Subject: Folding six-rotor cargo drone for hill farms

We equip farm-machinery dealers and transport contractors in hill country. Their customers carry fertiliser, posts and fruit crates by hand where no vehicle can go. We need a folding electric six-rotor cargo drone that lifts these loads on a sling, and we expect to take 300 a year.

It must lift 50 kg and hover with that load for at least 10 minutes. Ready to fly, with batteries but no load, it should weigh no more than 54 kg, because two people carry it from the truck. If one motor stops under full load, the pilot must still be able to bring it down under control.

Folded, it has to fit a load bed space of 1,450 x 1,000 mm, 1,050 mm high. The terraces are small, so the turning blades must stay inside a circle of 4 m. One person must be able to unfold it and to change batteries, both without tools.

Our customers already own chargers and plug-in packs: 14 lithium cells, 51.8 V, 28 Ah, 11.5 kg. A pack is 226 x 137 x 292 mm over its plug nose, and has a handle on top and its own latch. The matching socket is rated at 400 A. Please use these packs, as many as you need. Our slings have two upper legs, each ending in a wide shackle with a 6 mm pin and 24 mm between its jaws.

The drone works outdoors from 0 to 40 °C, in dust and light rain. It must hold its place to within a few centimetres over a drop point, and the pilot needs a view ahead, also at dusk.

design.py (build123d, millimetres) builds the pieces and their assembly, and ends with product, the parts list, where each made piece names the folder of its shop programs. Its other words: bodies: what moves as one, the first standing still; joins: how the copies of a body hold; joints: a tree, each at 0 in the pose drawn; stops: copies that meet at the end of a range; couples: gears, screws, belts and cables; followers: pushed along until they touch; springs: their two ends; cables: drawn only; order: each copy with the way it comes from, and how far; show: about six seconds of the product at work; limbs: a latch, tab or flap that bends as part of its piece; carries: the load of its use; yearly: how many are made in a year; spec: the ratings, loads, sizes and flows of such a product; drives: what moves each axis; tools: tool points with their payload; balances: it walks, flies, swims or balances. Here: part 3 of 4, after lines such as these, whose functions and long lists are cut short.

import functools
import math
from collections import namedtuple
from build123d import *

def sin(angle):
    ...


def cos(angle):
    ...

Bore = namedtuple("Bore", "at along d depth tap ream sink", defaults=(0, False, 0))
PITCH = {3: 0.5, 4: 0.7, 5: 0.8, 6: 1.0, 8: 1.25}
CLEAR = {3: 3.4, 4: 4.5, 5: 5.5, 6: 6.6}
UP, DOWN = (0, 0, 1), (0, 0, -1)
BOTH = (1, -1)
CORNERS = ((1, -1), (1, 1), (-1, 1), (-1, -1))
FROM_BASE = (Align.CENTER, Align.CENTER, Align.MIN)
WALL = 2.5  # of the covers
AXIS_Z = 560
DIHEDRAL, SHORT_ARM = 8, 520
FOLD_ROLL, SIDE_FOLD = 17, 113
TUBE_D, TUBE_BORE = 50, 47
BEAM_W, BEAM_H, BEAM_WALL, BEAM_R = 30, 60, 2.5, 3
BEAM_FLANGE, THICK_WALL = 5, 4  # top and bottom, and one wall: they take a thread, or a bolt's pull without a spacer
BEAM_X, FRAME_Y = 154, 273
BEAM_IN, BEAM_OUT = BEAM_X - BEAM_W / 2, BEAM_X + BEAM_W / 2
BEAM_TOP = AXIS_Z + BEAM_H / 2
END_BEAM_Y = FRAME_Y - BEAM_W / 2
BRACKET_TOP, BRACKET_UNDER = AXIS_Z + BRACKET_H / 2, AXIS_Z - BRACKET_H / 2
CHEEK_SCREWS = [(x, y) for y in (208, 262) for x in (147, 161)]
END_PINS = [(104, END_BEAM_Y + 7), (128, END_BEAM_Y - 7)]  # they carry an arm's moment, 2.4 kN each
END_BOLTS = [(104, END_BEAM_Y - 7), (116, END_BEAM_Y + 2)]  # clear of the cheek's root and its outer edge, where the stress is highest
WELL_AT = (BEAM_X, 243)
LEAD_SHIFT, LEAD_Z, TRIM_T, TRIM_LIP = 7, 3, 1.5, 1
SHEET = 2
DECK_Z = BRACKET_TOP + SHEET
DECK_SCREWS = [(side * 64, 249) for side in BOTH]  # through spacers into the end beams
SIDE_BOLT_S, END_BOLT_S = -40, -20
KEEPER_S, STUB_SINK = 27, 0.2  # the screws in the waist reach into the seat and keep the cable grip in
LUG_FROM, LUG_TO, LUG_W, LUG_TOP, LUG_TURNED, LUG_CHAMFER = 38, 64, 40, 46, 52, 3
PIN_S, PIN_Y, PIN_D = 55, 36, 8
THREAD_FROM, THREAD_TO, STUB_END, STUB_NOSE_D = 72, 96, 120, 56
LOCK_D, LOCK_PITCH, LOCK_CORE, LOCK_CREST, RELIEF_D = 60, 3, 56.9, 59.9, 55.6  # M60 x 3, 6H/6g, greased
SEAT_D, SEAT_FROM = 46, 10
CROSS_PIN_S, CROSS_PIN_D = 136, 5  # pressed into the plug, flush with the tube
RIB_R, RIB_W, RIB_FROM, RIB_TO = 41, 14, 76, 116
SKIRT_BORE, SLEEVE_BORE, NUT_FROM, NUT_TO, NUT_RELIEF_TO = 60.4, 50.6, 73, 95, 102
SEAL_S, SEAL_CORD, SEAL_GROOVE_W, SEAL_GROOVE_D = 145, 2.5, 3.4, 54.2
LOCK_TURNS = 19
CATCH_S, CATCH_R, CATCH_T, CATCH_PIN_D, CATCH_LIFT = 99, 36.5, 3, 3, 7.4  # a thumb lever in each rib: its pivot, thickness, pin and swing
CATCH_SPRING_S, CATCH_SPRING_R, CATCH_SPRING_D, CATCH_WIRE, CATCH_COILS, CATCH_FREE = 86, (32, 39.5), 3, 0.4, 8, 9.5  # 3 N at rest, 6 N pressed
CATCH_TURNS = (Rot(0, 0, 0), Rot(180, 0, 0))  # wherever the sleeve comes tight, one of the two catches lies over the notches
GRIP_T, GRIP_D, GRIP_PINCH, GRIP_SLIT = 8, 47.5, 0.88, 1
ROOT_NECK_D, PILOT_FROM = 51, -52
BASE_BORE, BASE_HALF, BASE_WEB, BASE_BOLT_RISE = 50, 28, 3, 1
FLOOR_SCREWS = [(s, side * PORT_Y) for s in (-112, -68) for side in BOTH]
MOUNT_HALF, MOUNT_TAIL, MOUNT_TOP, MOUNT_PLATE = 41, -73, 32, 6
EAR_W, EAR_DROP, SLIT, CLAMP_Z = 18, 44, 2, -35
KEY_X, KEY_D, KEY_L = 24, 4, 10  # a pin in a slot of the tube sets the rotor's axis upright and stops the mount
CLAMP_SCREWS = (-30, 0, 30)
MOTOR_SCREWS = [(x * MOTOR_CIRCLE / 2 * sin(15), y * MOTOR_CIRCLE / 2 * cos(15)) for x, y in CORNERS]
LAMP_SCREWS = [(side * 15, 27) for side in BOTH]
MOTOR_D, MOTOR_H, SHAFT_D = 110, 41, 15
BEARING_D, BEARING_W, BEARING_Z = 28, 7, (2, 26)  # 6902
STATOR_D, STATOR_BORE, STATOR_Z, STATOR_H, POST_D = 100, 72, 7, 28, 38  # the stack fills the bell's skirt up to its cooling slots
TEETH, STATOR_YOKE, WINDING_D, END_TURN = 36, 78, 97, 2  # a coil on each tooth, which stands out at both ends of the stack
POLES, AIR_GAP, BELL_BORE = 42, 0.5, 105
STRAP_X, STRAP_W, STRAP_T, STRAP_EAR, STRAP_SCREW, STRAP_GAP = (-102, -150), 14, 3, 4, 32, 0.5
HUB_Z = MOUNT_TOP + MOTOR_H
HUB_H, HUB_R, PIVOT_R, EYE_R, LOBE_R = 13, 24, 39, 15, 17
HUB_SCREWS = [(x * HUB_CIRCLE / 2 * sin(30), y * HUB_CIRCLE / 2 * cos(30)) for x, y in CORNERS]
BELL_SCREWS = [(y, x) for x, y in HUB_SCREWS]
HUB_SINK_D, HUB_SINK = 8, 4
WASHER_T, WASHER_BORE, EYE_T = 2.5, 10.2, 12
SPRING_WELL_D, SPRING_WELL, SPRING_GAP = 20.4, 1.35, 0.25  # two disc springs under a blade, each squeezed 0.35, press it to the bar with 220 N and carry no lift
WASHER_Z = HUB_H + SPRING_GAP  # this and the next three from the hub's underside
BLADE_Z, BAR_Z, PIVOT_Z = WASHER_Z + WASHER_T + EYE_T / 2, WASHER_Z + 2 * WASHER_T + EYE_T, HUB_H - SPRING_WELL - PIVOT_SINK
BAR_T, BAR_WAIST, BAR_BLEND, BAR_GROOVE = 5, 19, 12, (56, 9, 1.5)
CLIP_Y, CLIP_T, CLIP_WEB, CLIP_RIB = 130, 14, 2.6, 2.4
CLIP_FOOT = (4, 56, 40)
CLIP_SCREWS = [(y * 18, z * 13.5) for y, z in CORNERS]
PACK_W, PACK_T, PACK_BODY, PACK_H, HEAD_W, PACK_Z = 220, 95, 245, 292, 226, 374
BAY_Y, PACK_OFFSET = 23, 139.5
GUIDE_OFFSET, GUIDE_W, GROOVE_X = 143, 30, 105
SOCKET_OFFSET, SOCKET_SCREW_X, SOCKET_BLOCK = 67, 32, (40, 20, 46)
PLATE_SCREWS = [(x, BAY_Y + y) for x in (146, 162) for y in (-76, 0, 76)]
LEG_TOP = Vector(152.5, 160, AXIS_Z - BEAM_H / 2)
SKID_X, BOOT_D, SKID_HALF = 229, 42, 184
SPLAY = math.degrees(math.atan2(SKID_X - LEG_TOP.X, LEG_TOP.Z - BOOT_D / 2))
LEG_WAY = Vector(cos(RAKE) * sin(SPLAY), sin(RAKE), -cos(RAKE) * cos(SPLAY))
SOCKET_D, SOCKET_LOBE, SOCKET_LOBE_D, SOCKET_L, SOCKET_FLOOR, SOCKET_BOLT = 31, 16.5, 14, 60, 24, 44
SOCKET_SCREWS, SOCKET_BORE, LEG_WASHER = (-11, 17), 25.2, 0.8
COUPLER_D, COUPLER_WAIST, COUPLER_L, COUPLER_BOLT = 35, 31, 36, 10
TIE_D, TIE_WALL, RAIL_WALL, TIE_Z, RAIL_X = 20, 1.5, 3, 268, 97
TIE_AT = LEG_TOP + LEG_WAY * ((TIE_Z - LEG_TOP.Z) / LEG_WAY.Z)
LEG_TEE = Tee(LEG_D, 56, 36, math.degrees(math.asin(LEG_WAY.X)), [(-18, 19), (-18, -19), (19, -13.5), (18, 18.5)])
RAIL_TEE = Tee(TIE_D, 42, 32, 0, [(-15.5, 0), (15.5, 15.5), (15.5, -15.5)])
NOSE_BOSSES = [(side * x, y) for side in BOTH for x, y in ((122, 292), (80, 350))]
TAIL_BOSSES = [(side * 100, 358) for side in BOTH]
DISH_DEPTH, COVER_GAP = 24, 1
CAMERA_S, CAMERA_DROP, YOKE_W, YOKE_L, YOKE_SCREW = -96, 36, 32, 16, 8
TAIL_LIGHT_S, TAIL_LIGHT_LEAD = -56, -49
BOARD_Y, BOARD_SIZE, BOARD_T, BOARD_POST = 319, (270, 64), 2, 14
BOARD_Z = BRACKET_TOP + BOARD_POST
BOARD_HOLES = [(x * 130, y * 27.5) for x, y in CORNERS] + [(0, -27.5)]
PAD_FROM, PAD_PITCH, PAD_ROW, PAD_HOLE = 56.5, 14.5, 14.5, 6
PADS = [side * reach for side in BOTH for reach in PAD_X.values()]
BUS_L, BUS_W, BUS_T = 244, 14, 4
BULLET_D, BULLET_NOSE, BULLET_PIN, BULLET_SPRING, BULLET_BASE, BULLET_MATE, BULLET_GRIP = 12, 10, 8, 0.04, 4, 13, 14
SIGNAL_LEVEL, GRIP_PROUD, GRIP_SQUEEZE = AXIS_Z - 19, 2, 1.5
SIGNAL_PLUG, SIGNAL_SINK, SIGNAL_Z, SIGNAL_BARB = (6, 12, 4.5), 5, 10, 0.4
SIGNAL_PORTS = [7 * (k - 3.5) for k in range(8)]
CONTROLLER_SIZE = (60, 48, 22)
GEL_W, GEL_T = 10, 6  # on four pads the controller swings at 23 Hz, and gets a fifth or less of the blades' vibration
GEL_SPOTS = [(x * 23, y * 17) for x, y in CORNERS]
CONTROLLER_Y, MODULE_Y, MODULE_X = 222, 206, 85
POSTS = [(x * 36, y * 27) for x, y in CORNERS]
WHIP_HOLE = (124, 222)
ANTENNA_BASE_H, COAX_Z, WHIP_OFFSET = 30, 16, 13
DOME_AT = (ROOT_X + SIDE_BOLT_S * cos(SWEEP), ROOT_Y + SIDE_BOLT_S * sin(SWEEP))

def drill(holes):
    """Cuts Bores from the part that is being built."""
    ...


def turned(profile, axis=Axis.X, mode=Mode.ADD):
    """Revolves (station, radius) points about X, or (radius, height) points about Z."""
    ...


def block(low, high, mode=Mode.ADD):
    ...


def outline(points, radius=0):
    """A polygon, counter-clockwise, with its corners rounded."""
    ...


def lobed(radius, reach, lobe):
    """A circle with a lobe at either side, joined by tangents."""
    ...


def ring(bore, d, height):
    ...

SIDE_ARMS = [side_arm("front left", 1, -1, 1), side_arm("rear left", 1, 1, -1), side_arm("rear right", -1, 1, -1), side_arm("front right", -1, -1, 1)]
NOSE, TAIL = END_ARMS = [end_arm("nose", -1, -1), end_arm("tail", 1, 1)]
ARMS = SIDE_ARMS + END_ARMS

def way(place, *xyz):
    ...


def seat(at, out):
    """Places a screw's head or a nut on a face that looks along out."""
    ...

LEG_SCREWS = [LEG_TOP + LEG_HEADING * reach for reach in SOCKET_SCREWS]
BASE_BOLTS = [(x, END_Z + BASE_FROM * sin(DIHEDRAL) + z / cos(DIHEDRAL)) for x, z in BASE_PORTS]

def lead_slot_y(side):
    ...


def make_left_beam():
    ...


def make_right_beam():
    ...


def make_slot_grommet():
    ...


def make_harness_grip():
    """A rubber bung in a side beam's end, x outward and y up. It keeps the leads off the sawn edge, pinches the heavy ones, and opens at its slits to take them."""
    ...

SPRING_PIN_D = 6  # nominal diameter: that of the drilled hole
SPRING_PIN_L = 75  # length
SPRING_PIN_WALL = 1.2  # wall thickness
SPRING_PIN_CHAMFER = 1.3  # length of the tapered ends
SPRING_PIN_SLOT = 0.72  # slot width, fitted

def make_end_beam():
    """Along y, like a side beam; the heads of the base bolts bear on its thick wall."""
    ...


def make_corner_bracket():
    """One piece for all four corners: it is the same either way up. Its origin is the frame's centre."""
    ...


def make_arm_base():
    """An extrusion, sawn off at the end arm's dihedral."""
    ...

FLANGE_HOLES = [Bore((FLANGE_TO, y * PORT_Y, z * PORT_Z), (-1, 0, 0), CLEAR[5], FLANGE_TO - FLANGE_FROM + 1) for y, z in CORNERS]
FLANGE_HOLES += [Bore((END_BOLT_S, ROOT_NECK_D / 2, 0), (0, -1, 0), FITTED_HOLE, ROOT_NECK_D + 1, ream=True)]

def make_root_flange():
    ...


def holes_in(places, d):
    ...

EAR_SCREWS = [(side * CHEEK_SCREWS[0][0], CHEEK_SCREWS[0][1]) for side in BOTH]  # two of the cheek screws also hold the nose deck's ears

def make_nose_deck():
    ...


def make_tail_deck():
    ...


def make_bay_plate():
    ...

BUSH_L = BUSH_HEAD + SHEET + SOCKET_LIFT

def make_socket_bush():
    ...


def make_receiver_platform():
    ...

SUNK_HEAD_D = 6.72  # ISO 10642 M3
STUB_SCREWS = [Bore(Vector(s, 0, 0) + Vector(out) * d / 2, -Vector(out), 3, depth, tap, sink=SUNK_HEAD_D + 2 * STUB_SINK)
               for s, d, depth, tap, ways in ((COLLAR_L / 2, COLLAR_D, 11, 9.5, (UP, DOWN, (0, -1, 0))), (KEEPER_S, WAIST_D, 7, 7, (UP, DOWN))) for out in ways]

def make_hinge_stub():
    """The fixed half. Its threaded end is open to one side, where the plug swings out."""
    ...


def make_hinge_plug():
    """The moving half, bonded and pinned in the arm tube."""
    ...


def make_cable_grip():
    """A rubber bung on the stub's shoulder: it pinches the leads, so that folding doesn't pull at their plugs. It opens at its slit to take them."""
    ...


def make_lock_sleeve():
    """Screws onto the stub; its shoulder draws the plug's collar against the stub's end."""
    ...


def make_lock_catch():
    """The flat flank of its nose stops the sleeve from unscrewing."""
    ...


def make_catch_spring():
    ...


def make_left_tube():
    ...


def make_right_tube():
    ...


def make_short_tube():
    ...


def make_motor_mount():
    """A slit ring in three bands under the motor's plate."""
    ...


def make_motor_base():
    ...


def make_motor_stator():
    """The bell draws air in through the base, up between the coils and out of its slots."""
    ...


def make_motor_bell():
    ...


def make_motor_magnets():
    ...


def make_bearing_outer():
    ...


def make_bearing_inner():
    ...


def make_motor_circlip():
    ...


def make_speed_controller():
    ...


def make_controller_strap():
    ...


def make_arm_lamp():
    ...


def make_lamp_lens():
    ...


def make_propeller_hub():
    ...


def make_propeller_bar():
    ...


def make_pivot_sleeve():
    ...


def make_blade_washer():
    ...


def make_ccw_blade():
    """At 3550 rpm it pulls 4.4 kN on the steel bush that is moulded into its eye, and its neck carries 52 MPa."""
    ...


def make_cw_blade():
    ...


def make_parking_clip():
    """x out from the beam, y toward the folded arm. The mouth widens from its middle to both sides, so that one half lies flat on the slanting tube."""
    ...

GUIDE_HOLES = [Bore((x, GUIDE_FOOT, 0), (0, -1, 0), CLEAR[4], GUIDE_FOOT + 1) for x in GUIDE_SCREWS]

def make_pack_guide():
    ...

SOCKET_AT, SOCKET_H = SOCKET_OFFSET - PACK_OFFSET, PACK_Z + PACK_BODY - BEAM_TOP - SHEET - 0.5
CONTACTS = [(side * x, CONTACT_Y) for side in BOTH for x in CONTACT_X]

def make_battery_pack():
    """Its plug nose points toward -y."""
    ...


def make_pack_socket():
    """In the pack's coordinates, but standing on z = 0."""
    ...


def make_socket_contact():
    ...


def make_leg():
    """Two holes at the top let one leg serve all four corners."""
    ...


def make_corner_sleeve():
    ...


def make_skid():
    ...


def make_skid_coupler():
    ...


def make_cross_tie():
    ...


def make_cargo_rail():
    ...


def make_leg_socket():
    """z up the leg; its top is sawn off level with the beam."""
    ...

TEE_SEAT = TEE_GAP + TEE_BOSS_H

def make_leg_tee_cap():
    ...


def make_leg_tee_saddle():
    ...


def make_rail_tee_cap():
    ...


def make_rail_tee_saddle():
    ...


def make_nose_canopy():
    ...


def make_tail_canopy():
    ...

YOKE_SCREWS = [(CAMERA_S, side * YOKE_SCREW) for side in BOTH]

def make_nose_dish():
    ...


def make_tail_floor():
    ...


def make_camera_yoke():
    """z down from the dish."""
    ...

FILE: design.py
def make_camera():
    """Looks along +y: a lens between two lamps."""
    with BuildPart() as camera:
        with BuildSketch(Plane.YZ):
            with Locations((-2, 0)):
                RectangleRounded(28, 26, 6)
        extrude(amount=YOKE_W / 2, both=True)
        extrude(Plane.XZ.offset(-10) * lobed(17, 31, 13), amount=-10)
        with Locations([Plane((x, 20, 0), z_dir=(0, 1, 0)) for x in (-31, 0, 31)]):
            Cylinder(11, 3, align=FROM_BASE)
            Cylinder(8, 3, align=FROM_BASE, mode=Mode.SUBTRACT)
        drill([Bore((side * YOKE_W / 2, 0, 0), (-side, 0, 0), 3, 8) for side in BOTH])
    return camera.part


def make_camera_glass():
    with BuildPart() as glass:
        Cylinder(8, 2.5, align=FROM_BASE)
    return glass.part


# ================================================================ antennas and electronics

ANTENNA_OUTSIDE = [(11.5, ANTENNA_BASE_H), (12.5, ANTENNA_BASE_H - 1), (12.5, 9), (14.5, 6), (14.5, 0)]
ANTENNA_HOLES = [Bore((0, 0, 0), UP, 5, 17, 11.5), Bore((0, 0, ANTENNA_BASE_H), DOWN, 8, 16, 10), Bore((12.5, 0, COAX_Z), (-1, 0, 0), 5, 11.5)]


def make_antenna_base():
    """Also the nut of a front arm's cross bolt."""
    with BuildPart() as base:
        turned([(0, 0), (0, ANTENNA_BASE_H)] + ANTENNA_OUTSIDE, Axis.Z)
        drill(ANTENNA_HOLES)
    return base.part


def make_position_antenna():
    with BuildPart() as antenna:
        turned([(0, -7), (4, -7), (4, 0), (11.5, 0), (11, 38), (9.5, 40), (0, 40)], Axis.Z)
    return antenna.part


def make_radio_whip():
    with BuildPart() as whip:
        with BuildSketch():
            SlotCenterPoint((WHIP_OFFSET / 2, 0), (WHIP_OFFSET, 0), 12)
            Circle(CLEAR[5] / 2, mode=Mode.SUBTRACT)
        extrude(amount=2)
        with Locations((WHIP_OFFSET, 0, 0)):
            Cylinder(5, 30, align=FROM_BASE)
            Cone(4.5, 3, 142, align=FROM_BASE)
    return whip.part


def module(width, length, height, fins=0):
    with BuildPart() as case:
        with BuildSketch():
            RectangleRounded(width, length, 4)
        extrude(amount=height)
        chamfer(case.edges().group_by(Axis.Z)[-1], 1)
        for k in range(fins):
            with Locations((5 * (k - (fins - 1) / 2), 0, height)):
                Box(2.5, length + 2, 6, mode=Mode.SUBTRACT)
    return case.part


def make_flight_controller():
    """Its sockets look toward the nose."""
    width, _, height = SIGNAL_PLUG
    with BuildPart() as case:
        add(module(*CONTROLLER_SIZE, 9))
        with Locations([(x, -CONTROLLER_SIZE[1] / 2, SIGNAL_Z) for x in SIGNAL_PORTS]):
            Box(width, 2 * SIGNAL_SINK, height, mode=Mode.SUBTRACT)
            with Locations((0, SIGNAL_SINK / 2, height / 2)):
                Box(width / 2 + 0.2, SIGNAL_SINK / 2 + 0.1, 2 * SIGNAL_BARB + 0.2, mode=Mode.SUBTRACT)  # for the plug's latch
    return case.part


def make_gel_pad():
    with BuildPart() as pad:
        Box(GEL_W, GEL_W, GEL_T, align=FROM_BASE)
    return pad.part


def make_signal_plug():
    width, length, height = SIGNAL_PLUG
    with BuildPart() as plug:
        block((-width / 2, SIGNAL_SINK - length, -height / 2), (width / 2, SIGNAL_SINK, height / 2))
        block((-width / 4, SIGNAL_SINK - length + 2, height / 2), (width / 4, -0.5, height / 2 + 1))  # the latch's key
        barb = outline([(SIGNAL_SINK / 4, height / 2), (SIGNAL_SINK * 3 / 4, height / 2), (SIGNAL_SINK / 3, height / 2 + SIGNAL_BARB), (SIGNAL_SINK / 4, height / 2 + SIGNAL_BARB)])
        extrude(Plane.YZ * barb, amount=width / 4, both=True)
    return plug.part


def make_power_module():
    return module(50, 34, 16, 7)


def make_radio_receiver():
    return module(50, 34, 16)


def make_satellite_receiver():
    return module(48, 48, 12)


def make_tail_light():
    return module(10, 110, 6)


def make_power_board():
    with BuildPart() as board:
        with BuildSketch():
            RectangleRounded(*BOARD_SIZE, 3)
            holes_in(BOARD_HOLES, 3.2)
            holes_in([(x, side * PAD_ROW) for x in PADS for side in BOTH], PAD_HOLE)
        extrude(amount=BOARD_T)
    return board.part


def make_bus_bar():
    """56 mm2: at full throttle 260 A flow from a pack's sockets to those of two side rotors."""
    with BuildPart() as bar:
        with BuildSketch():
            RectangleRounded(BUS_L, BUS_W, 2)
            holes_in([(x, 0) for x in PADS], PAD_HOLE)
        extrude(amount=BUS_T)
    return bar.part


def bullet(shrouded, on_board):
    """Half of a single-pole connector, hanging from the board's underside. The shrouded half holds the sprung pin, the other enters the shroud."""
    near, far = -BULLET_BASE, -BULLET_BASE - BULLET_MATE
    root, mouth, end = (near, far, 0) if on_board else (far, near, far - BULLET_GRIP)
    outside, nose, pin, tail = BULLET_D / 2, BULLET_NOSE / 2, (BULLET_PIN + BULLET_SPRING * shrouded) / 2, PAD_HOLE / 2 - 0.1
    tip = mouth + math.copysign(2, root - mouth)
    face = [(outside, mouth), (nose, mouth), (nose, root), (pin, root), (pin, tip), (0, tip)] if shrouded else [(outside, root), (nose, root), (nose, mouth), (pin, mouth), (pin, root), (0, root)]
    with BuildPart() as half:
        turned([(0, end), (outside, end)] + face, Axis.Z)
        if on_board:
            Cylinder(tail, BOARD_T + BUS_T, align=FROM_BASE)
    return half.part


# Plus and minus are of opposite genders, so that they can't be swapped
def make_plus_socket():
    return bullet(False, True)


def make_plus_plug():
    return bullet(True, False)


def make_minus_socket():
    return bullet(True, True)


def make_minus_plug():
    return bullet(False, False)


# ================================================================ standard parts


def screw(d, length, head, height, button=False, key=0):
    with BuildPart() as part:
        crown = [(head / 2, 0.15 * height), (0.42 * head, 0.55 * height), (0.25 * head, height)] if button else [(head / 2, 0.9 * height), (0.45 * head, height)]
        turned([(0, -length), (0.38 * d, -length), (d / 2, 0.12 * d - length), (d / 2, 0), (head / 2, 0), *crown, (0, height)], Axis.Z)
        with BuildSketch(Plane.XY.offset(height)):
            RegularPolygon(key / 2, 6, major_radius=False)
        extrude(amount=-0.55 * height, mode=Mode.SUBTRACT)
    return part.part


def cap_screw(d, length):
    """ISO 4762"""
    return screw(d, length, {3: 5.5, 4: 7, 5: 8.5}[d], d, key={3: 2.5, 4: 3, 5: 4}[d])


def button_screw(d, length):
    """ISO 7380"""
    return screw(d, length, 10.5 if d == 6 else 1.9 * d, 0.55 * d, True, {3: 2, 4: 2.5, 5: 3, 6: 4}[d])


def sunk_screw(length):
    """ISO 10642 M3; the head's top lies on z = 0."""
    with BuildPart() as part:
        turned([(0, -length), (1.2, -length), (1.5, 0.3 - length), (1.5, 1.5 - SUNK_HEAD_D / 2), (SUNK_HEAD_D / 2, 0), (0, 0)], Axis.Z)
        with BuildSketch():
            RegularPolygon(1, 6, major_radius=False)
        extrude(amount=-1.1, mode=Mode.SUBTRACT)
    return part.part


def make_spring_pin_pin():
    with BuildPart() as pin:
        with Locations((0, 0, -SPRING_PIN_L / 2)):
            Cylinder(SPRING_PIN_D / 2, SPRING_PIN_L)
            chamfer(pin.edges().filter_by(GeomType.CIRCLE), SPRING_PIN_CHAMFER, 0.5 * SPRING_PIN_WALL)
            Cylinder(SPRING_PIN_D / 2 - SPRING_PIN_WALL, SPRING_PIN_L, mode=Mode.SUBTRACT)
        with Locations((0, -SPRING_PIN_D / 2, -SPRING_PIN_L / 2)):
            Box(SPRING_PIN_SLOT, SPRING_PIN_D, SPRING_PIN_L, mode=Mode.SUBTRACT)
    return pin.part


def tapping_screw(d, length):
    with BuildPart() as part:
        turned([(0, -length), (0.1 * d, -length), (d / 2, 0.8 * d - length), (d / 2, 0), (0.95 * d, 0), (0.95 * d, 0.48 * d), (0.62 * d, 0.83 * d), (0, 0.83 * d)], Axis.Z)
        with Locations((0, 0, 0.83 * d)):
            for turn in (0, 90):
                Box(d, 0.22 * d, 0.9 * d, rotation=(0, 0, turn), mode=Mode.SUBTRACT)
    return part.part


def hexagon(flats, height, d):
    with BuildSketch() as section:
        RegularPolygon(flats / 2, 6, major_radius=False)
        Circle(d / 2, mode=Mode.SUBTRACT)
    extrude(section.sketch, amount=height)


def lock_nut(d):
    """ISO 10511"""
    flats, body, height = {3: (5.5, 2.4, 4), 4: (7, 3.2, 5), 5: (8, 4.7, 6.2), 6: (10, 5.2, 7)}[d]
    with BuildPart() as nut:
        hexagon(flats, body, d)
        turned([(d / 2, body), (0.47 * flats, body), (0.4 * flats, height), (d / 2, height)], Axis.Z)
    return nut.part


HEXAGON_STANDOFF_M = 3  # thread, major diameter
HEXAGON_STANDOFF_L = 50  # length
HEXAGON_STANDOFF_AF = 5.5  # width across flats
HEXAGON_STANDOFF_DEPTH = 8  # thread depth from each end; half of L where it runs right through


def make_hexagon_standoff_standoff():
    up = (Align.CENTER, Align.CENTER, Align.MIN)
    with BuildPart() as standoff:
        Cylinder(0.59 * HEXAGON_STANDOFF_AF, HEXAGON_STANDOFF_L, align=up)
        chamfer(standoff.edges().filter_by(GeomType.CIRCLE), 0.08 * HEXAGON_STANDOFF_AF)  # turned ends, which cut the hexagon's corners
        with BuildSketch():
            RegularPolygon(HEXAGON_STANDOFF_AF / 2, 6, major_radius=False, rotation=30)
        extrude(amount=HEXAGON_STANDOFF_L, mode=Mode.INTERSECT)
        with Locations((0, 0, 0), (0, 0, HEXAGON_STANDOFF_L - HEXAGON_STANDOFF_DEPTH)):
            Cylinder(HEXAGON_STANDOFF_M / 2, HEXAGON_STANDOFF_DEPTH, align=up, mode=Mode.SUBTRACT)  # threads, at their major diameter
    return standoff.part


ALUMINIUM_SPACER_D = 6  # outer diameter
ALUMINIUM_SPACER_BORE = 3.2  # plain bore
ALUMINIUM_SPACER_L = 3  # length
ALUMINIUM_SPACER_EDGE = 0.2  # edge break outside
ALUMINIUM_SPACER_LEAD = 0.15  # chamfer of the bore


def make_aluminium_spacer_sleeve():
    with BuildPart() as sleeve:
        Cylinder(ALUMINIUM_SPACER_D / 2, ALUMINIUM_SPACER_L, align=FROM_BASE)
        chamfer(sleeve.edges().filter_by(GeomType.CIRCLE), ALUMINIUM_SPACER_EDGE)
        Cylinder(ALUMINIUM_SPACER_BORE / 2, ALUMINIUM_SPACER_L, align=FROM_BASE, mode=Mode.SUBTRACT)
        chamfer(sleeve.edges().filter_by(GeomType.CIRCLE).sort_by(SortBy.RADIUS)[:2], ALUMINIUM_SPACER_LEAD)
    return sleeve.part


RUBBER_GROMMET_HOLE = 12  # hole in the panel
RUBBER_GROMMET_T = 2  # panel thickness
RUBBER_GROMMET_BORE = 8  # bore, for the cable
RUBBER_GROMMET_OD = 16  # flange diameter
RUBBER_GROMMET_F = 2  # flange thickness, each side
RUBBER_GROMMET_H = 6  # height over all
RUBBER_GROMMET_SKIN = 0  # skin that closes the bore at the outer face, 0 if open


def make_rubber_grommet_grommet():
    with BuildPart() as grommet:
        with Locations((0, 0, RUBBER_GROMMET_F / 2), (0, 0, -RUBBER_GROMMET_T - RUBBER_GROMMET_F / 2)):
            Cylinder(RUBBER_GROMMET_OD / 2, RUBBER_GROMMET_F)
        fillet(grommet.edges(), 0.4 * RUBBER_GROMMET_F)
        with Locations((0, 0, -RUBBER_GROMMET_T / 2)):
            Cylinder(RUBBER_GROMMET_HOLE / 2, RUBBER_GROMMET_T)  # the groove that the panel sits in
        with Locations((0, 0, RUBBER_GROMMET_F - RUBBER_GROMMET_SKIN)):
            Cylinder(RUBBER_GROMMET_BORE / 2, RUBBER_GROMMET_H - RUBBER_GROMMET_SKIN, align=(Align.CENTER, Align.CENTER, Align.MAX), mode=Mode.SUBTRACT)
        rims = grommet.edges().filter_by(GeomType.CIRCLE).filter_by(lambda e: abs(e.radius - RUBBER_GROMMET_BORE / 2) < 0.01).sort_by(Axis.Z)
        fillet(rims[:1] if RUBBER_GROMMET_SKIN else rims, 0.2 * RUBBER_GROMMET_F)
    return grommet.part


DISC_SPRING_OD = 20  # outside
DISC_SPRING_ID = 10.2  # inside
DISC_SPRING_T = 0.5  # thickness
DISC_SPRING_L0 = 1.15  # height, unloaded
DISC_SPRING_H0 = 0.65  # height of the cone, travel to flat


def make_disc_spring_disc():
    with BuildPart() as disc:
        with BuildSketch(Plane.XZ):  # the cone's section; T is measured upright, so that L0 = H0 + T
            Polygon((DISC_SPRING_OD / 2, 0), (DISC_SPRING_OD / 2, DISC_SPRING_T), (DISC_SPRING_ID / 2, DISC_SPRING_L0), (DISC_SPRING_ID / 2, DISC_SPRING_H0), align=None)
            fillet(vertices(), 0.12 * DISC_SPRING_T)
        revolve(axis=Axis.Z)
    return disc.part


def shoulder_screw(length):
    """ISO 7379, 8 mm shoulder, M6; the shoulder ends on z = 0."""
    with BuildPart() as part:
        turned([(0, -11), (2.4, -11), (3, -10.4), (3, -2.6), (2.3, -2.6), (2.3, 0), (3.8, 0), (PIN_D / 2, 0.2), (PIN_D / 2, length - 2), (3.76, length - 2), (3.76, length),
                (6.5, length), (6.5, length + 5), (6, length + 5.5), (0, length + 5.5)], Axis.Z)
        with BuildSketch(Plane.XY.offset(length + 5.5)):
            RegularPolygon(2, 6, major_radius=False)
        extrude(amount=-3.3, mode=Mode.SUBTRACT)
    return part.part


def dowel(d, length):
    with BuildPart() as pin:
        Cylinder(d / 2, length, align=FROM_BASE)
        chamfer(pin.edges().filter_by(GeomType.CIRCLE), d / 10)
    return pin.part


def make_sleeve_seal():
    with BuildPart() as seal:
        Torus((TUBE_D + SEAL_CORD) / 2, SEAL_CORD / 2)
    return seal.part


# ================================================================ where everything stands


def frame_at(origin, x_dir, y_dir):
    return Location(Plane(origin, x_dir=x_dir, z_dir=Vector(x_dir).cross(Vector(y_dir))))


def flip(vector, x, y):
    return Vector(x * vector.X, y * vector.Y, vector.Z)


def lead_side(arm):
    """The side of the arm's axis on which its leads pass the hinge: toward the pin, where folding draws the least slack out of the tube."""
    return Vector(DOWN) if arm in END_ARMS else Vector(0, math.copysign(1, way(arm.hinge, 0, 1, 0).dot(way(arm.root, 0, 1, 0))))


def lead_row(arm):
    """The way across the arm along which CORE_DROPS count."""
    return Vector(0, 1, 0) if arm in END_ARMS else Vector(UP)


def grip_place(arm):
    turned_over = lead_side(arm).cross(lead_row(arm)).X < 0
    return arm.root * frame_at((SEAT_FROM + GRIP_T * turned_over, 0, 0), lead_side(arm), lead_row(arm))


def square_to(vector, axis):
    return Vector(vector) - axis * axis.dot(Vector(vector))


ENDS = (Rot(0, 0, 180), Rot(0, 0, 0))  # nose, tail
BRACKETS = [Pos(0, 0, AXIS_Z) * Rot(*turn) for turn in ((180, 0, 0), (0, 0, 0), (0, 180, 0), (0, 0, 180))]
LEGS = [frame_at((x * SKID_X, 0, BOOT_D / 2), (0, y, 0), (-x * sin(SPLAY), 0, cos(SPLAY))) for x, y in CORNERS]
SOCKETS = [Location(Plane(flip(LEG_TOP, x, y), x_dir=square_to(UP, flip(LEG_WAY, x, y)), z_dir=-flip(LEG_WAY, x, y))) for x, y in CORNERS]
LEG_TEES = [frame_at(flip(TIE_AT, x, y), square_to((-x, 0, 0), flip(LEG_WAY, x, y)), -flip(LEG_WAY, x, y)) for x, y in CORNERS]
RAIL_TEES = [Location(Plane((x * RAIL_X, y * TIE_AT.Y, TIE_Z), x_dir=(0, -y, 0), z_dir=DOWN)) for x, y in CORNERS]
CLIPS = [frame_at((x * BEAM_OUT, y * CLIP_Y, AXIS_Z), (x, 0, 0), (0, 0, y)) for x, y in CORNERS]
GUIDES = [frame_at((0, BAY_Y + y * GUIDE_OFFSET, BEAM_TOP), (x, 0, 0), UP) for x, y in CORNERS]
PACKS = [Pos(0, BAY_Y, 0) * end * Pos(0, PACK_OFFSET, 0) for end in ENDS]
MOTORS = [arm.pod * Pos(0, 0, MOUNT_TOP) for arm in ARMS]
HUBS = [arm.pod * Pos(0, 0, HUB_Z) * Rot(0, 0, 90) for arm in ARMS]
PIVOTS = [hub * Rot(0, 0, 90 - side * 90) * Pos(PIVOT_R, 0, 0) for hub in HUBS for side in BOTH]
DISH = NOSE.root * frame_at((0, 0, -BASE_HALF), (0, 1, 0), (1, 0, 0))
YOKE = DISH * Pos(0, CAMERA_S, DISH_DEPTH)
CAMERA = YOKE * Pos(0, 0, CAMERA_DROP) * Rot(DIHEDRAL, 0, 0)
FLOOR = TAIL.root * Pos(0, 0, -BASE_HALF - WALL)
BOARD = Pos(0, BOARD_Y, BOARD_Z)
BULLETS = {side: [BOARD * Pos(x, side * PAD_ROW, 0) for x in PADS] for side in BOTH}  # plus, minus
CONTROLLER_Z = DECK_Z + GEL_T
CONTROLLER = Pos(0, -CONTROLLER_Y, CONTROLLER_Z)
CATCHES = [arm.hinge * turn for arm in ARMS for turn in CATCH_TURNS]
HARNESS_GRIPS = [frame_at((x * BEAM_X, y * (FRAME_Y + GRIP_PROUD - GRIP_T / 2), AXIS_Z), (x, 0, 0), UP) * Pos(0, 0, -GRIP_T / 2) for x, y in CORNERS]
PLATFORM_Z = DECK_Z + HEXAGON_STANDOFF_L
ANTENNAS = [Pos(x * DOME_AT[0], -DOME_AT[1], BRACKET_TOP) * Rot(0, 0, 90 + 90 * x) for x in BOTH]
WHIPS = [Location(Plane((x * DOME_AT[0], -DOME_AT[1], BRACKET_UNDER), x_dir=(-x * sin(20), -cos(20), 0), z_dir=DOWN)) for x in BOTH]
UNDER = Rot(180, 0, 0)


def at_corners(places, z, turn=Rot()):
    return [Pos(x * u, y * v, z) * turn for x, y in CORNERS for u, v in places]


def on_each(places, spots, out=UP):
    return [place * seat(spot, out) for place in places for spot in spots]


def copies(part, places):
    return [place * part for place in places]


if __name__ == "__main__":
    hinges, pods, end_roots = [arm.hinge for arm in ARMS], [arm.pod for arm in ARMS], [arm.root for arm in END_ARMS]
    m3x6, m3x8, m4x8, m4x10, m5x75 = button_screw(3, 6), button_screw(3, 8), button_screw(4, 8), button_screw(4, 10), cap_screw(5, 75)
    m3x12, m4x12, m4x40, nut4, nut5 = cap_screw(3, 12), cap_screw(4, 12), button_screw(4, 40), lock_nut(4), lock_nut(5)
    m3x16, nut3, blade_places = cap_screw(3, 16), lock_nut(3), [place * Pos(0, 0, BLADE_Z) for place in PIVOTS]
    top_cheek_screws = [Pos(x * u, y * v, BRACKET_TOP) for x, y in CORNERS for u, v in CHEEK_SCREWS if y > 0 or (u, v) not in EAR_SCREWS]
    assembly = Compound(children=[
        Pos(BEAM_X, 0, AXIS_Z) * make_left_beam(),  # Left beam-1
        Pos(-BEAM_X, 0, AXIS_Z) * make_right_beam(),  # Right beam-1
        *copies(make_slot_grommet(), [Pos(side * (BEAM_IN + BEAM_WALL / 2), lead_slot_y(side), AXIS_Z + LEAD_Z) for side in BOTH]),  # Slot grommet
        *copies(make_harness_grip(), HARNESS_GRIPS),  # Harness grip
        *copies(make_end_beam(), [end * Pos(0, END_BEAM_Y, AXIS_Z) * Rot(0, 0, -90) for end in ENDS]),  # End beam
        *copies(make_corner_bracket(), BRACKETS),  # Corner bracket
        *copies(m4x8, at_corners(CHEEK_SCREWS, BRACKET_UNDER, UNDER) + top_cheek_screws),  # Cheek screw
        *copies(make_spring_pin_pin(), at_corners(END_PINS, DECK_Z, Rot(0, 0, 90))),  # Frame pin
        *copies(m5x75, at_corners(END_BOLTS, DECK_Z)),  # Frame bolt
        *copies(nut5, at_corners(END_BOLTS, BRACKET_UNDER, UNDER)),  # Frame nut
        *copies(make_arm_base(), end_roots),  # Arm base
        *copies(cap_screw(5, 40), on_each(ENDS, [(x, FRAME_Y - BEAM_W, z) for x, z in BASE_BOLTS], (0, -1, 0))),  # Base bolt
        *copies(make_root_flange(), end_roots),  # Root flange
        *copies(button_screw(5, 20), on_each(end_roots, [hole.at for hole in FLANGE_HOLES[:4]], (1, 0, 0))),  # Flange screw
        ENDS[0] * Pos(0, 0, BRACKET_TOP) * make_nose_deck(),  # Nose deck-1
        *copies(make_rubber_grommet_grommet(), [Pos(side * WHIP_HOLE[0], -WHIP_HOLE[1], DECK_Z) for side in BOTH]),  # Deck grommet
        Pos(0, 0, BRACKET_TOP) * make_tail_deck(),  # Tail deck-1
        *copies(make_aluminium_spacer_sleeve(), on_each(ENDS, [(x, y, BEAM_TOP) for x, y in DECK_SCREWS])),  # Deck spacer
        *copies(button_screw(3, 10), on_each(ENDS, [(x, y, DECK_Z) for x, y in DECK_SCREWS])),  # Deck screw
        *copies(m4x10, [Pos(x, -y, DECK_Z) for x, y in EAR_SCREWS]),  # Ear screw
        Pos(0, BAY_Y, BEAM_TOP) * make_bay_plate(),  # Bay plate-1
        *copies(m3x6, [Pos(side * x, y, BEAM_TOP + SHEET) for side in BOTH for x, y in PLATE_SCREWS]),  # Plate screw
        *copies(make_pack_socket(), [place * Pos(0, 0, BEAM_TOP + SHEET) for place in PACKS]),  # Pack socket
        *copies(make_socket_contact(), on_each(PACKS, [(x, y, BEAM_TOP + SHEET + SOCKET_H) for x, y in CONTACTS])),  # Socket contact
        *copies(make_socket_bush(), on_each(PACKS, [(side * SOCKET_SCREW_X, SOCKET_AT, BEAM_TOP + SHEET - BUSH_L) for side in BOTH])),  # Socket bush
        *copies(button_screw(4, 12), on_each(PACKS, [(side * SOCKET_SCREW_X, SOCKET_AT, BEAM_TOP + SHEET - BUSH_L) for side in BOTH], DOWN)),  # Socket screw
        *copies(make_pack_guide(), GUIDES),  # Pack guide
        *copies(m4x8, on_each(GUIDES, [hole.at for hole in GUIDE_HOLES], (0, 1, 0))),  # Guide screw
        *copies(make_battery_pack(), [place * Pos(0, 0, PACK_Z) for place in PACKS]),  # Battery pack
        *copies(make_parking_clip(), CLIPS),  # Parking clip
        *copies(m4x8, on_each(CLIPS, [(CLIP_FOOT[0], y, z) for y, z in CLIP_SCREWS], (1, 0, 0))),  # Clip screw
        *copies(make_leg_socket(), SOCKETS),  # Leg socket
        *copies(button_screw(5, 12), at_corners([(p.X, p.Y) for p in LEG_SCREWS], LEG_TOP.Z + BEAM_FLANGE)),  # Leg socket screw
        *copies(make_leg(), LEGS),  # Leg
        *copies(ring(4.3, 9, LEG_WASHER), [socket * seat((0, side * SOCKET_D / 2, -SOCKET_BOLT), (0, side, 0)) for socket in SOCKETS for side in BOTH]),  # Leg washer
        *copies(m4x40, on_each(SOCKETS, [(0, SOCKET_D / 2 + LEG_WASHER, -SOCKET_BOLT)], (0, 1, 0))),  # Leg bolt
        *copies(nut4, on_each(SOCKETS, [(0, -SOCKET_D / 2 - LEG_WASHER, -SOCKET_BOLT)], (0, -1, 0))),  # Leg nut
        *copies(make_corner_sleeve(), LEGS),  # Corner sleeve
        *copies(make_skid(), LEGS[::2]),  # Skid
        *copies(make_skid_coupler(), [leg * Pos(SKID_HALF, 0, 0) for leg in LEGS]),  # Skid coupler
        *copies(button_screw(4, 45), on_each(LEGS, [(SKID_HALF + side * COUPLER_BOLT, 0, COUPLER_D / 2) for side in BOTH])),  # Coupler bolt
        *copies(nut4, on_each(LEGS, [(SKID_HALF + side * COUPLER_BOLT, 0, -COUPLER_D / 2) for side in BOTH], DOWN)),  # Coupler nut
        *copies(make_cross_tie(), [end * Pos(0, TIE_AT.Y, TIE_Z) for end in ENDS]),  # Cross tie

        *copies(make_cargo_rail(), [Pos(side * RAIL_X, 0, TIE_Z) * Rot(0, 0, 90) for side in BOTH]),  # Cargo rail
        *copies(make_leg_tee_cap(), LEG_TEES),  # Leg tee cap
        *copies(make_leg_tee_saddle(), LEG_TEES),  # Leg tee saddle
        *copies(m3x16, on_each(LEG_TEES, [(x, y, TEE_SEAT) for x, y in LEG_TEE.screws])),  # Leg tee screw
        *copies(nut3, on_each(LEG_TEES, [(x, y, -TEE_SEAT) for x, y in LEG_TEE.screws], DOWN)),  # Leg tee nut
        *copies(make_rail_tee_cap(), RAIL_TEES),  # Rail tee cap
        *copies(make_rail_tee_saddle(), RAIL_TEES),  # Rail tee saddle
        *copies(m3x16, on_each(RAIL_TEES, [(x, y, TEE_SEAT) for x, y in RAIL_TEE.screws])),  # Rail tee screw
        *copies(nut3, on_each(RAIL_TEES, [(x, y, -TEE_SEAT) for x, y in RAIL_TEE.screws], DOWN)),  # Rail tee nut
        *copies(make_hinge_stub(), hinges),  # Hinge stub
        *copies(sunk_screw(8), [hinge * seat(hole.at + hole.along * STUB_SINK, -hole.along) for hinge in hinges for hole in STUB_SCREWS]),  # Stub screw
        *copies(cap_screw(5, 75), [Pos(x * DOME_AT[0], y * DOME_AT[1], BRACKET_UNDER - 2 * (y < 0)) * UNDER for x, y in CORNERS]),  # Side arm bolt
        *copies(button_screw(5, 60), on_each(end_roots, [(END_BOLT_S, ROOT_NECK_D / 2, 0)], (0, 1, 0))),  # End arm bolt
        *copies(nut5, [Pos(x * DOME_AT[0], DOME_AT[1], BRACKET_TOP) for x in BOTH] + on_each(end_roots, [(END_BOLT_S, -ROOT_NECK_D / 2, 0)], (0, -1, 0))),  # Arm nut
        *copies(shoulder_screw(LUG_W), [arm.hinge * Pos(PIN_S, PIN_Y, 0) * Rot(180 * (way(arm.hinge, *UP).Z < -0.5), 0, 0) * Pos(0, 0, -LUG_W / 2) for arm in ARMS]),  # Hinge pin
        *copies(lock_nut(6), [arm.hinge * Pos(PIN_S, PIN_Y, 0) * Rot(180 * (way(arm.hinge, *UP).Z >= -0.5), 0, 0) * Pos(0, 0, LUG_W / 2 + 1.6) for arm in ARMS]),  # Hinge nut
        *copies(ring(6.4, 12, 1.6), [arm.hinge * Pos(PIN_S, PIN_Y, 0) * Rot(180 * (way(arm.hinge, *UP).Z >= -0.5), 0, 0) * Pos(0, 0, LUG_W / 2) for arm in ARMS]),  # Hinge washer
        *copies(make_hinge_plug(), hinges),  # Hinge plug
        *copies(make_cable_grip(), [grip_place(arm) for arm in ARMS]),  # Cable grip
        *copies(dowel(CROSS_PIN_D, TUBE_D), on_each(hinges, [(CROSS_PIN_S, 0, -TUBE_D / 2)])),  # Tube pin
        *copies(make_lock_sleeve(), hinges),  # Lock sleeve
        *copies(make_sleeve_seal(), on_each(hinges, [(SEAL_S, 0, 0)], (1, 0, 0))),  # Sleeve seal
        *copies(make_lock_catch(), on_each(CATCHES, [(0, 0, -CATCH_T / 2)])),  # Lock catch
        *copies(dowel(CATCH_PIN_D, RIB_W), on_each(CATCHES, [(CATCH_S, -CATCH_R, -RIB_W / 2)])),  # Catch pin
        *copies(make_catch_spring(), on_each(CATCHES, [(CATCH_SPRING_S, -CATCH_SPRING_R[0], 0)], (0, -1, 0))),  # Catch spring
        *copies(make_left_tube(), [arm.root for arm in SIDE_ARMS[:2]]),  # Left arm tube
        *copies(make_right_tube(), [arm.root for arm in SIDE_ARMS[2:]]),  # Right arm tube
        *copies(make_short_tube(), end_roots),  # Short arm tube
        *copies(make_motor_mount(), pods),  # Motor mount
        *copies(dowel(KEY_D, KEY_L), on_each(pods, [(KEY_X, 0, MOUNT_TOP - KEY_L)])),  # Mount pin
        *copies(cap_screw(4, 16), on_each(pods, [(x, EAR_W / 2, CLAMP_Z) for x in CLAMP_SCREWS], (0, 1, 0))),  # Clamp screw
        *copies(make_speed_controller(), pods),  # Speed controller
        *copies(make_controller_strap(), [pod * Pos(x, 0, 0) for pod in pods for x in STRAP_X]),  # Controller strap
        *copies(m3x12, on_each(pods, [(x, side * STRAP_SCREW, -STRAP_GAP - STRAP_EAR) for x in STRAP_X for side in BOTH], DOWN)),  # Strap screw
        *copies(make_arm_lamp(), [pod * Pos(MOUNT_HALF, 0, 0) for pod in pods]),  # Arm lamp
        *copies(make_lamp_lens(), [pod * Pos(MOUNT_HALF, 0, 0) for pod in pods]),  # Lamp lens
        *copies(button_screw(3, 10), on_each(pods, [(MOUNT_HALF + 3, y, z) for y, z in LAMP_SCREWS], (1, 0, 0))),  # Lamp screw
        *copies(make_motor_base(), MOTORS),  # Motor base
        *copies(make_motor_stator(), MOTORS),  # Motor stator
        *copies(make_motor_bell(), MOTORS),  # Motor bell
        *copies(make_motor_magnets(), MOTORS),  # Motor magnets
        *copies(make_bearing_outer(), on_each(MOTORS, [(0, 0, z) for z in BEARING_Z])),  # Bearing outer ring
        *copies(make_bearing_inner(), on_each(MOTORS, [(0, 0, z) for z in BEARING_Z])),  # Bearing inner ring
        *copies(make_motor_circlip(), on_each(MOTORS, [(0, 0, 1)])),  # Motor circlip
        *copies(m4x12, on_each(pods, [(x, y, MOUNT_TOP - MOUNT_PLATE) for x, y in MOTOR_SCREWS], DOWN)),  # Motor screw
        *copies(make_propeller_hub(), HUBS),  # Propeller hub
        *copies(cap_screw(4, 16), on_each(HUBS, [(x, y, HUB_H - HUB_SINK) for x, y in HUB_SCREWS])),  # Hub screw
        *copies(make_propeller_bar(), on_each(HUBS, [(0, 0, BAR_Z)])),  # Propeller bar
        *copies(make_ccw_blade(), [place for k, place in enumerate(blade_places) if ARMS[k // 2].spin > 0]),  # CCW blade
        *copies(make_cw_blade(), [place for k, place in enumerate(blade_places) if ARMS[k // 2].spin < 0]),  # CW blade
        *copies(make_pivot_sleeve(), on_each(PIVOTS, [(0, 0, PIVOT_Z)])),  # Pivot sleeve
        *copies(make_blade_washer(), on_each(PIVOTS, [(0, 0, WASHER_Z), (0, 0, BAR_Z - WASHER_T)])),  # Blade washer
        *copies(make_disc_spring_disc(), [pivot * seat((0, 0, (HUB_H - SPRING_WELL + WASHER_Z) / 2), out) * Pos(0, 0, -DISC_SPRING_L0) for pivot in PIVOTS for out in (UP, DOWN)]),  # Disc spring
        *copies(button_screw(6, 35), on_each(PIVOTS, [(0, 0, BAR_Z + BAR_T)])),  # Blade bolt
        BOARD * make_power_board(),  # Power board-1
        *copies(make_bus_bar(), on_each([BOARD], [(0, side * PAD_ROW, BOARD_T) for side in BOTH])),  # Bus bar
        *copies(make_plus_socket(), BULLETS[1]),  # Plus socket
        *copies(make_minus_socket(), BULLETS[-1]),  # Minus socket
        *copies(make_plus_plug(), BULLETS[1]),  # Plus plug
        *copies(make_minus_plug(), BULLETS[-1]),  # Minus plug
        *copies(ring(3, 4.2, BOARD_POST), on_each([BOARD], [(x, y, -BOARD_POST) for x, y in BOARD_HOLES])),  # Board standoff
        *copies(m3x8, on_each([BOARD], [(x, y, BOARD_T) for x, y in BOARD_HOLES])),  # Board screw
        *copies(make_gel_pad(), on_each([CONTROLLER], [(x, y, -GEL_T) for x, y in GEL_SPOTS])),  # Gel pad
        CONTROLLER * make_flight_controller(),  # Flight controller-1
        *copies(make_signal_plug(), on_each([CONTROLLER], [(x, -CONTROLLER_SIZE[1] / 2, SIGNAL_Z) for x in SIGNAL_PORTS])),  # Signal plug
        Pos(-MODULE_X, -MODULE_Y, DECK_Z) * make_power_module(),  # Power module-1
        Pos(MODULE_X, -MODULE_Y, DECK_Z) * make_radio_receiver(),  # Radio receiver-1
        *copies(make_hexagon_standoff_standoff(), [Pos(x, y - CONTROLLER_Y, DECK_Z) for x, y in POSTS]),  # Platform post
        Pos(0, -CONTROLLER_Y, PLATFORM_Z) * make_receiver_platform(),  # Receiver platform-1
        *copies(button_screw(3, 8), [Pos(x, y - CONTROLLER_Y, z) * turn for z, turn in ((BRACKET_TOP, UNDER), (PLATFORM_Z + SHEET, Rot())) for x, y in POSTS]),  # Post screw
        Pos(0, -CONTROLLER_Y, PLATFORM_Z + SHEET) * make_satellite_receiver(),  # Satellite receiver-1
        *copies(make_antenna_base(), ANTENNAS),  # Antenna base
        *copies(make_position_antenna(), [place * Pos(0, 0, ANTENNA_BASE_H) for place in ANTENNAS]),  # Position antenna
        *copies(make_radio_whip(), WHIPS),  # Radio whip
        ENDS[0] * make_nose_canopy(),  # Nose canopy-1
        make_tail_canopy(),  # Tail canopy-1
        *copies(tapping_screw(3.5, 13), [Pos(x, -y, BRACKET_TOP) * UNDER for x, y in NOSE_BOSSES] + [Pos(x, y, BRACKET_TOP) * UNDER for x, y in TAIL_BOSSES]),  # Canopy screw
        *copies(button_screw(4, 10), [Pos(side * WELL_AT[0], WELL_AT[1], BRACKET_TOP + WALL) for side in BOTH]),  # Well screw
        DISH * make_nose_dish(),  # Nose dish-1
        FLOOR * make_tail_floor(),  # Tail floor-1
        *copies(button_screw(4, 10), on_each(end_roots, [(s, y, -BASE_HALF - WALL) for s, y in FLOOR_SCREWS], DOWN)),  # Cover screw
        FLOOR * Pos(TAIL_LIGHT_S, 0, 0) * UNDER * make_tail_light(),  # Tail light-1
        YOKE * make_camera_yoke(),  # Camera yoke-1
        *copies(button_screw(3, 10), on_each([YOKE], [(x, 0, SHEET) for _, x in YOKE_SCREWS])),  # Yoke screw
        *copies(nut3, on_each([YOKE], [(x, 0, -WALL) for _, x in YOKE_SCREWS], DOWN)),  # Yoke nut
        CAMERA * make_camera(),  # Camera-1
        *copies(make_camera_glass(), on_each([CAMERA], [(x, 20, 0) for x in (-31, 0, 31)], (0, 1, 0))),  # Camera glass
        *copies(button_screw(3, 8), [YOKE * seat((side * (YOKE_W / 2 + SHEET), 0, CAMERA_DROP), (side, 0, 0)) for side in BOTH]),  # Camera screw
    ])


# ================================================================ the product


def made(name, material, finish):
    return {name: {"folder": name.lower().replace(" ", "_"), "material": material, "finish": finish}}


def bought(name, what, material=None, finish=None, grams=None, threads=None):
    words = {"bought": what, "material": material, "finish": finish, "grams": grams, "threads": threads}
    return {name: {key: value for key, value in words.items() if value}}


def thread(d, start, end, male=False, pitch=None):
    return {"male": male, "d": d, "pitch": pitch or PITCH[d], "from": list(start), "to": list(end)}


def named(piece, *numbers):
    return [f"{piece}-{n}" for n in numbers]


def share(piece, k, each=1):
    """The copies of a piece that belong to the k-th arm, corner or end."""
    return named(piece, *range(k * each + 1, (k + 1) * each + 1))


def every(piece, count):
    return share(piece, 0, count)


def put(what, come, travel, **more):
    return {"put": [what] if isinstance(what, str) else what, "from": [round(v, 6) for v in Vector(come)], "travel": travel, **more}


def xyz(vector):
    return [round(v, 4) for v in Vector(vector)]


ALLOY, SHEET_ALLOY, NYLON = "aluminium 6061-T6", "aluminium 5052-H32", "PA6-GF30"
ANODISED, BLACK, RED, STAINLESS = "#2a2a2c anodised", "#1e1e20 plastic", "#ee1c1c plastic", "stainless steel"
MOTOR = f"brushless outrunner motor {STATOR_D} x {STATOR_H}, {TEETH}N{POLES}P, N42SH magnets, open and fan-cooled, 85 KV, 14S, 6 kW peak"
PACK_SOCKET = "anti-spark battery blade socket 60 V 400 A, shrouded, with CAN contacts"
CARBON = "carbon fibre tube 50 x 47, cut, drilled and slotted, "
BLADE = "folding propeller blade 41 x 13.5 in for this motor, steel bush 10, sold in pairs matched to 0.2 g, "
BULLET = "8 mm bullet connector 60 V 200 A, "

PIECES = {}
for piece in ("Left beam", "Right beam", "End beam", "Corner bracket", "Arm base", "Root flange", "Hinge stub", "Hinge plug", "Lock sleeve", "Motor mount", "Propeller hub",
              "Propeller bar", "Leg socket", "Leg", "Skid", "Skid coupler", "Cross tie", "Cargo rail", "Antenna base"):
    PIECES |= made(piece, ALLOY, ANODISED)
PIECES |= made("Pivot sleeve", "stainless steel 303", STAINLESS) | made("Blade washer", "acetal (POM)", BLACK) | made("Bus bar", "copper", "tin")
PIECES |= made("Socket bush", "stainless steel 303", STAINLESS) | made("Harness grip", "rubber EPDM", "black rubber")
PIECES |= made("Lock catch", "stainless steel 304", "blackened steel") | made("Catch spring", "stainless steel 304", STAINLESS)
for piece in ("Nose deck", "Tail deck", "Bay plate", "Receiver platform", "Camera yoke"):
    PIECES |= made(piece, SHEET_ALLOY, ANODISED)
for piece in ("Parking clip", "Pack guide", "Controller strap", "Leg tee cap", "Leg tee saddle", "Rail tee cap", "Rail tee saddle"):
    PIECES |= made(piece, NYLON, BLACK)
PIECES |= made("Nose canopy", "PC-ABS", RED) | made("Tail canopy", "PC-ABS", RED) | made("Nose dish", "PC-ABS", BLACK) | made("Tail floor", "ABS", BLACK)
PIECES |= made("Power board", "FR4", "green") | made("Cable grip", "rubber EPDM", "black rubber")
PIECES["Hinge stub"]["threads"] = [thread(LOCK_D, (THREAD_TO, 0, 0), (THREAD_FROM, 0, 0), True, LOCK_PITCH)]
PIECES["Lock sleeve"]["threads"] = [thread(LOCK_D, (NUT_FROM, 0, 0), (NUT_TO, 0, 0), False, LOCK_PITCH)]
for standard, pieces in {
    "ISO7380 M3x6": ["Plate screw"], "ISO7380 M3x8": ["Board screw", "Post screw", "Camera screw"], "ISO7380 M3x10": ["Lamp screw", "Yoke screw", "Deck screw"],
    "ISO7380 M4x8": ["Cheek screw", "Guide screw", "Clip screw"], "ISO7380 M4x10": ["Ear screw", "Well screw", "Cover screw"], "ISO7380 M4x12": ["Socket screw"],
    "ISO7380 M4x40": ["Leg bolt"], "ISO7380 M4x45": ["Coupler bolt"],
    "ISO7380 M5x12": ["Leg socket screw"], "ISO7380 M5x20": ["Flange screw"], "ISO7380 M5x60": ["End arm bolt"], "ISO7380 M6x35": ["Blade bolt"], "ISO4762 M3x12": ["Strap screw"],
    "ISO4762 M4x12": ["Motor screw"], "ISO4762 M4x16": ["Clamp screw", "Hub screw"], "ISO4762 M5x40": ["Base bolt"], "ISO4762 M5x75": ["Frame bolt", "Side arm bolt"],
    "ISO4762 M3x16": ["Leg tee screw", "Rail tee screw"], "ISO10642 M3x8": ["Stub screw"], "TAPPING 3.5x13": ["Canopy screw"], "ISO10511 M3": ["Yoke nut", "Leg tee nut", "Rail tee nut"],
    "ISO10511 M4": ["Leg nut", "Coupler nut"], "ISO10511 M5": ["Frame nut", "Arm nut"], "ISO10511 M6": ["Hinge nut"], "ISO7089 M6": ["Hinge washer"], "ISO7089 M4": ["Leg washer"],
    "ISO2338 3x14": ["Catch pin"], "ISO2338 4x10": ["Mount pin"], "ISO2338 5x50": ["Tube pin"], "STANDOFF M3x14": ["Board standoff"],
}.items():
    for piece in pieces:
        PIECES |= bought(piece, standard, finish=STAINLESS)
PIECES |= bought("Sleeve seal", "ORING 50x2.5", "rubber NBR", "black rubber")
PIECES |= bought("Hinge pin", "shoulder screw 8 x 40, M6, ISO 7379, stainless", "stainless steel 420", STAINLESS, 23, [thread(6, (0, 0, -2.6), (0, 0, -11), male=True)])
PIECES |= bought("Frame pin", "slotted spring pin ISO 8752 6 x 75, heavy duty, 26.04 kN", "spring steel", "zinc steel", 10)
PIECES |= bought("Deck spacer", "aluminium round spacer M3 x 3, plain, outside 6", "aluminium", "plain aluminium", 0.16)
PIECES |= bought("Gel pad", "self-adhesive damping pad of gel foam, 10 x 10 x 6, 0.5 N/mm", "foam", "#3c6ea5 plastic", 0.3)
for hand in ("CCW", "CW"):
    PIECES |= bought(f"{hand} blade", BLADE + hand, "PA66-CF30", BLACK, 165)
PIECES |= bought("Platform post", "hexagon standoff M3 x 50, female-female, 5.5 across flats, brass", "brass", "brass", 10.38,
                 [thread(3, (0, 0, z), (0, 0, z + HEXAGON_STANDOFF_DEPTH)) for z in (0, HEXAGON_STANDOFF_L - HEXAGON_STANDOFF_DEPTH)])
for piece, what, grams in (("Left arm tube", "775 long, left-hand", 275), ("Right arm tube", "775 long, right-hand", 275), ("Short arm tube", "435 long", 153)):
    PIECES |= bought(piece, CARBON + what, "carbon fibre epoxy", "#3a3a3d paint", grams)
PIECES |= bought("Corner sleeve", "foam rubber sleeve 24 x 42, 145 long", "foam", "black rubber", 45)
PIECES |= bought("Motor base", MOTOR, "aluminium 7075", ANODISED, 165, [thread(4, (x, y, 0), (x, y, STATOR_Z)) for x, y in MOTOR_SCREWS])
PIECES |= bought("Motor stator", MOTOR, "copper on silicon steel", "copper", 710)
PIECES |= bought("Motor bell", MOTOR, "aluminium and steel", ANODISED, 320, [thread(4, (x, y, MOTOR_H), (x, y, MOTOR_H - 7)) for x, y in BELL_SCREWS])
PIECES |= bought("Motor magnets", MOTOR, "neodymium", "nickel", 115) | bought("Motor circlip", MOTOR, "spring steel", "blackened steel", 1)
PIECES |= bought("Bearing outer ring", MOTOR, "bearing steel", "steel", 11) | bought("Bearing inner ring", MOTOR, "bearing steel", "steel", 6)
PIECES |= bought("Speed controller", "brushless speed controller 150 A, 14S 60 V, potted", "aluminium and potting", "#333336 paint", 360,
                 [thread(3, (x, side * STRAP_SCREW, STRAP_GAP), (x, side * STRAP_SCREW, STRAP_GAP + 10)) for x in STRAP_X for side in BOTH])
PIECES |= bought("Arm lamp", "LED arm lamp 12 V 2 W", "PC", BLACK, 45) | bought("Lamp lens", "LED arm lamp 12 V 2 W", "PC", "#4a4a4e plastic", 8)
PIECES |= bought("Battery pack", "lithium polymer smart battery 14S 51.8 V 28 Ah, with protection, fuse, thermistor and CAN current meter", "PC-ABS case", "#303033 plastic", 11500)
PIECES |= bought("Deck grommet", "rubber grommet for a 12 mm hole, 12 x 8, 2 mm panel", "rubber", "black rubber", 0.95)
PIECES |= bought("Slot grommet", "rubber grommet strip for a 2.5 mm panel, 150 long", "rubber EPDM", "black rubber", 1.7)
PIECES |= bought("Disc spring", "disc spring DIN 2093 C, 20 x 10.2 x 0.5, 254 N", "stainless spring steel 301", STAINLESS, 0.91)
for piece in ("Deck grommet", "Slot grommet", "Disc spring"):
    PIECES[piece]["flexible"] = True
PIECES |= bought("Socket contact", PACK_SOCKET, "copper", "gold", 3.5)
PIECES |= bought("Pack socket", PACK_SOCKET, "PA6-GF30 V0", BLACK, 170,
                 [thread(4, (side * SOCKET_SCREW_X, SOCKET_AT, 0), (side * SOCKET_SCREW_X, SOCKET_AT, 10)) for side in BOTH])
PIECES |= bought("Flight controller", "flight controller with gyroscopes, compass and barometer, 5 V 3 W", "aluminium", "aluminium", 95)
PIECES |= bought("Signal plug", "keyed signal plug with latch, 4 poles, 1.25 mm", "PBT", "white plastic", 0.3)
for pole, finish in (("Plus", RED), ("Minus", BLACK)):
    PIECES |= bought(f"{pole} socket", BULLET + f"{pole.lower()} socket for a bus bar", "brass in nylon", finish, 6)
    PIECES |= bought(f"{pole} plug", BULLET + f"{pole.lower()} plug for 8 to 6 AWG", "brass in nylon", finish, 7)
PIECES |= bought("Power module", "power module 60 V to 5 V 3 A and 12 V 2 A, fused, with voltage sensing", "aluminium", ANODISED, 45)
PIECES |= bought("Radio receiver", "radio and video link 2.4 GHz, 12 V 4 W", "aluminium", ANODISED, 50)
PIECES |= bought("Satellite receiver", "RTK satellite receiver, two antenna inputs, 5 V 1 W", "ABS", BLACK, 40)
PIECES |= bought("Position antenna", "helical RTK antenna, M8 stud", "ASA", BLACK, 22, [thread(8, (0, 0, 0), (0, 0, -7), male=True)])
PIECES |= bought("Radio whip", "whip antenna 2.4 GHz with steel foot", "TPU", BLACK, 14) | bought("Tail light", "LED tail light 60 V 1 W, self-adhesive", "PC", "#5a1010 plastic", 9)
PIECES |= bought("Camera", "forward camera with two LED lamps, 12 V 5 W", "aluminium", ANODISED, 70, [thread(3, (side * YOKE_W / 2, 0, 0), (side * 8, 0, 0)) for side in BOTH])
PIECES |= bought("Camera glass", "forward camera with two LED lamps, 12 V 5 W", "glass", "#e8e8ec plastic", 1)


def tube_of(k):
    return (named("Left arm tube", 1, 2) + named("Right arm tube", 1, 2) + named("Short arm tube", 1, 2))[k]


def clip_of(k):
    """A side arm parks in the clip at the other end of its side."""
    return (1, 0, 3, 2)[k]


def blades_of(k):
    return share("CCW blade" if ARMS[k].spin > 0 else "CW blade", sum(arm.spin == ARMS[k].spin for arm in ARMS[:k]), 2)


def shares(k, **pieces):
    return [copy for piece, each in pieces.items() for copy in share(piece.replace("_", " "), k, each)]


BODIES, JOINTS, COUPLES, DRIVES, STOPS, JOINS, SPRINGS, ARM_ORDER, PROPELLER_ORDER = {"frame": []}, [], [], [], [], [], [], [], []
STOW_OUT = {"rear left": -3, "rear right": 3}  # these blades lie a little outboard, to pass under the front hinges
PRESSED = {arm.name: {f"{arm.name} catch {j}": CATCH_LIFT for j in (1, 2)} for arm in ARMS}
STOWED = {arm.name: PRESSED[arm.name] | {f"{arm.name} lock.turn": 360 * LOCK_TURNS}
          | {f"{arm.name} blade {j + 1}": side * 90 + STOW_OUT.get(arm.name, 0) for j, side in enumerate(BOTH)} for arm in ARMS}
FOLDS_AFTER = STOWED | {f"rear {side}": STOWED[f"front {side}"] | {f"front {side} fold": SIDE_FOLD} | STOWED[f"rear {side}"] for side in ("left", "right")}
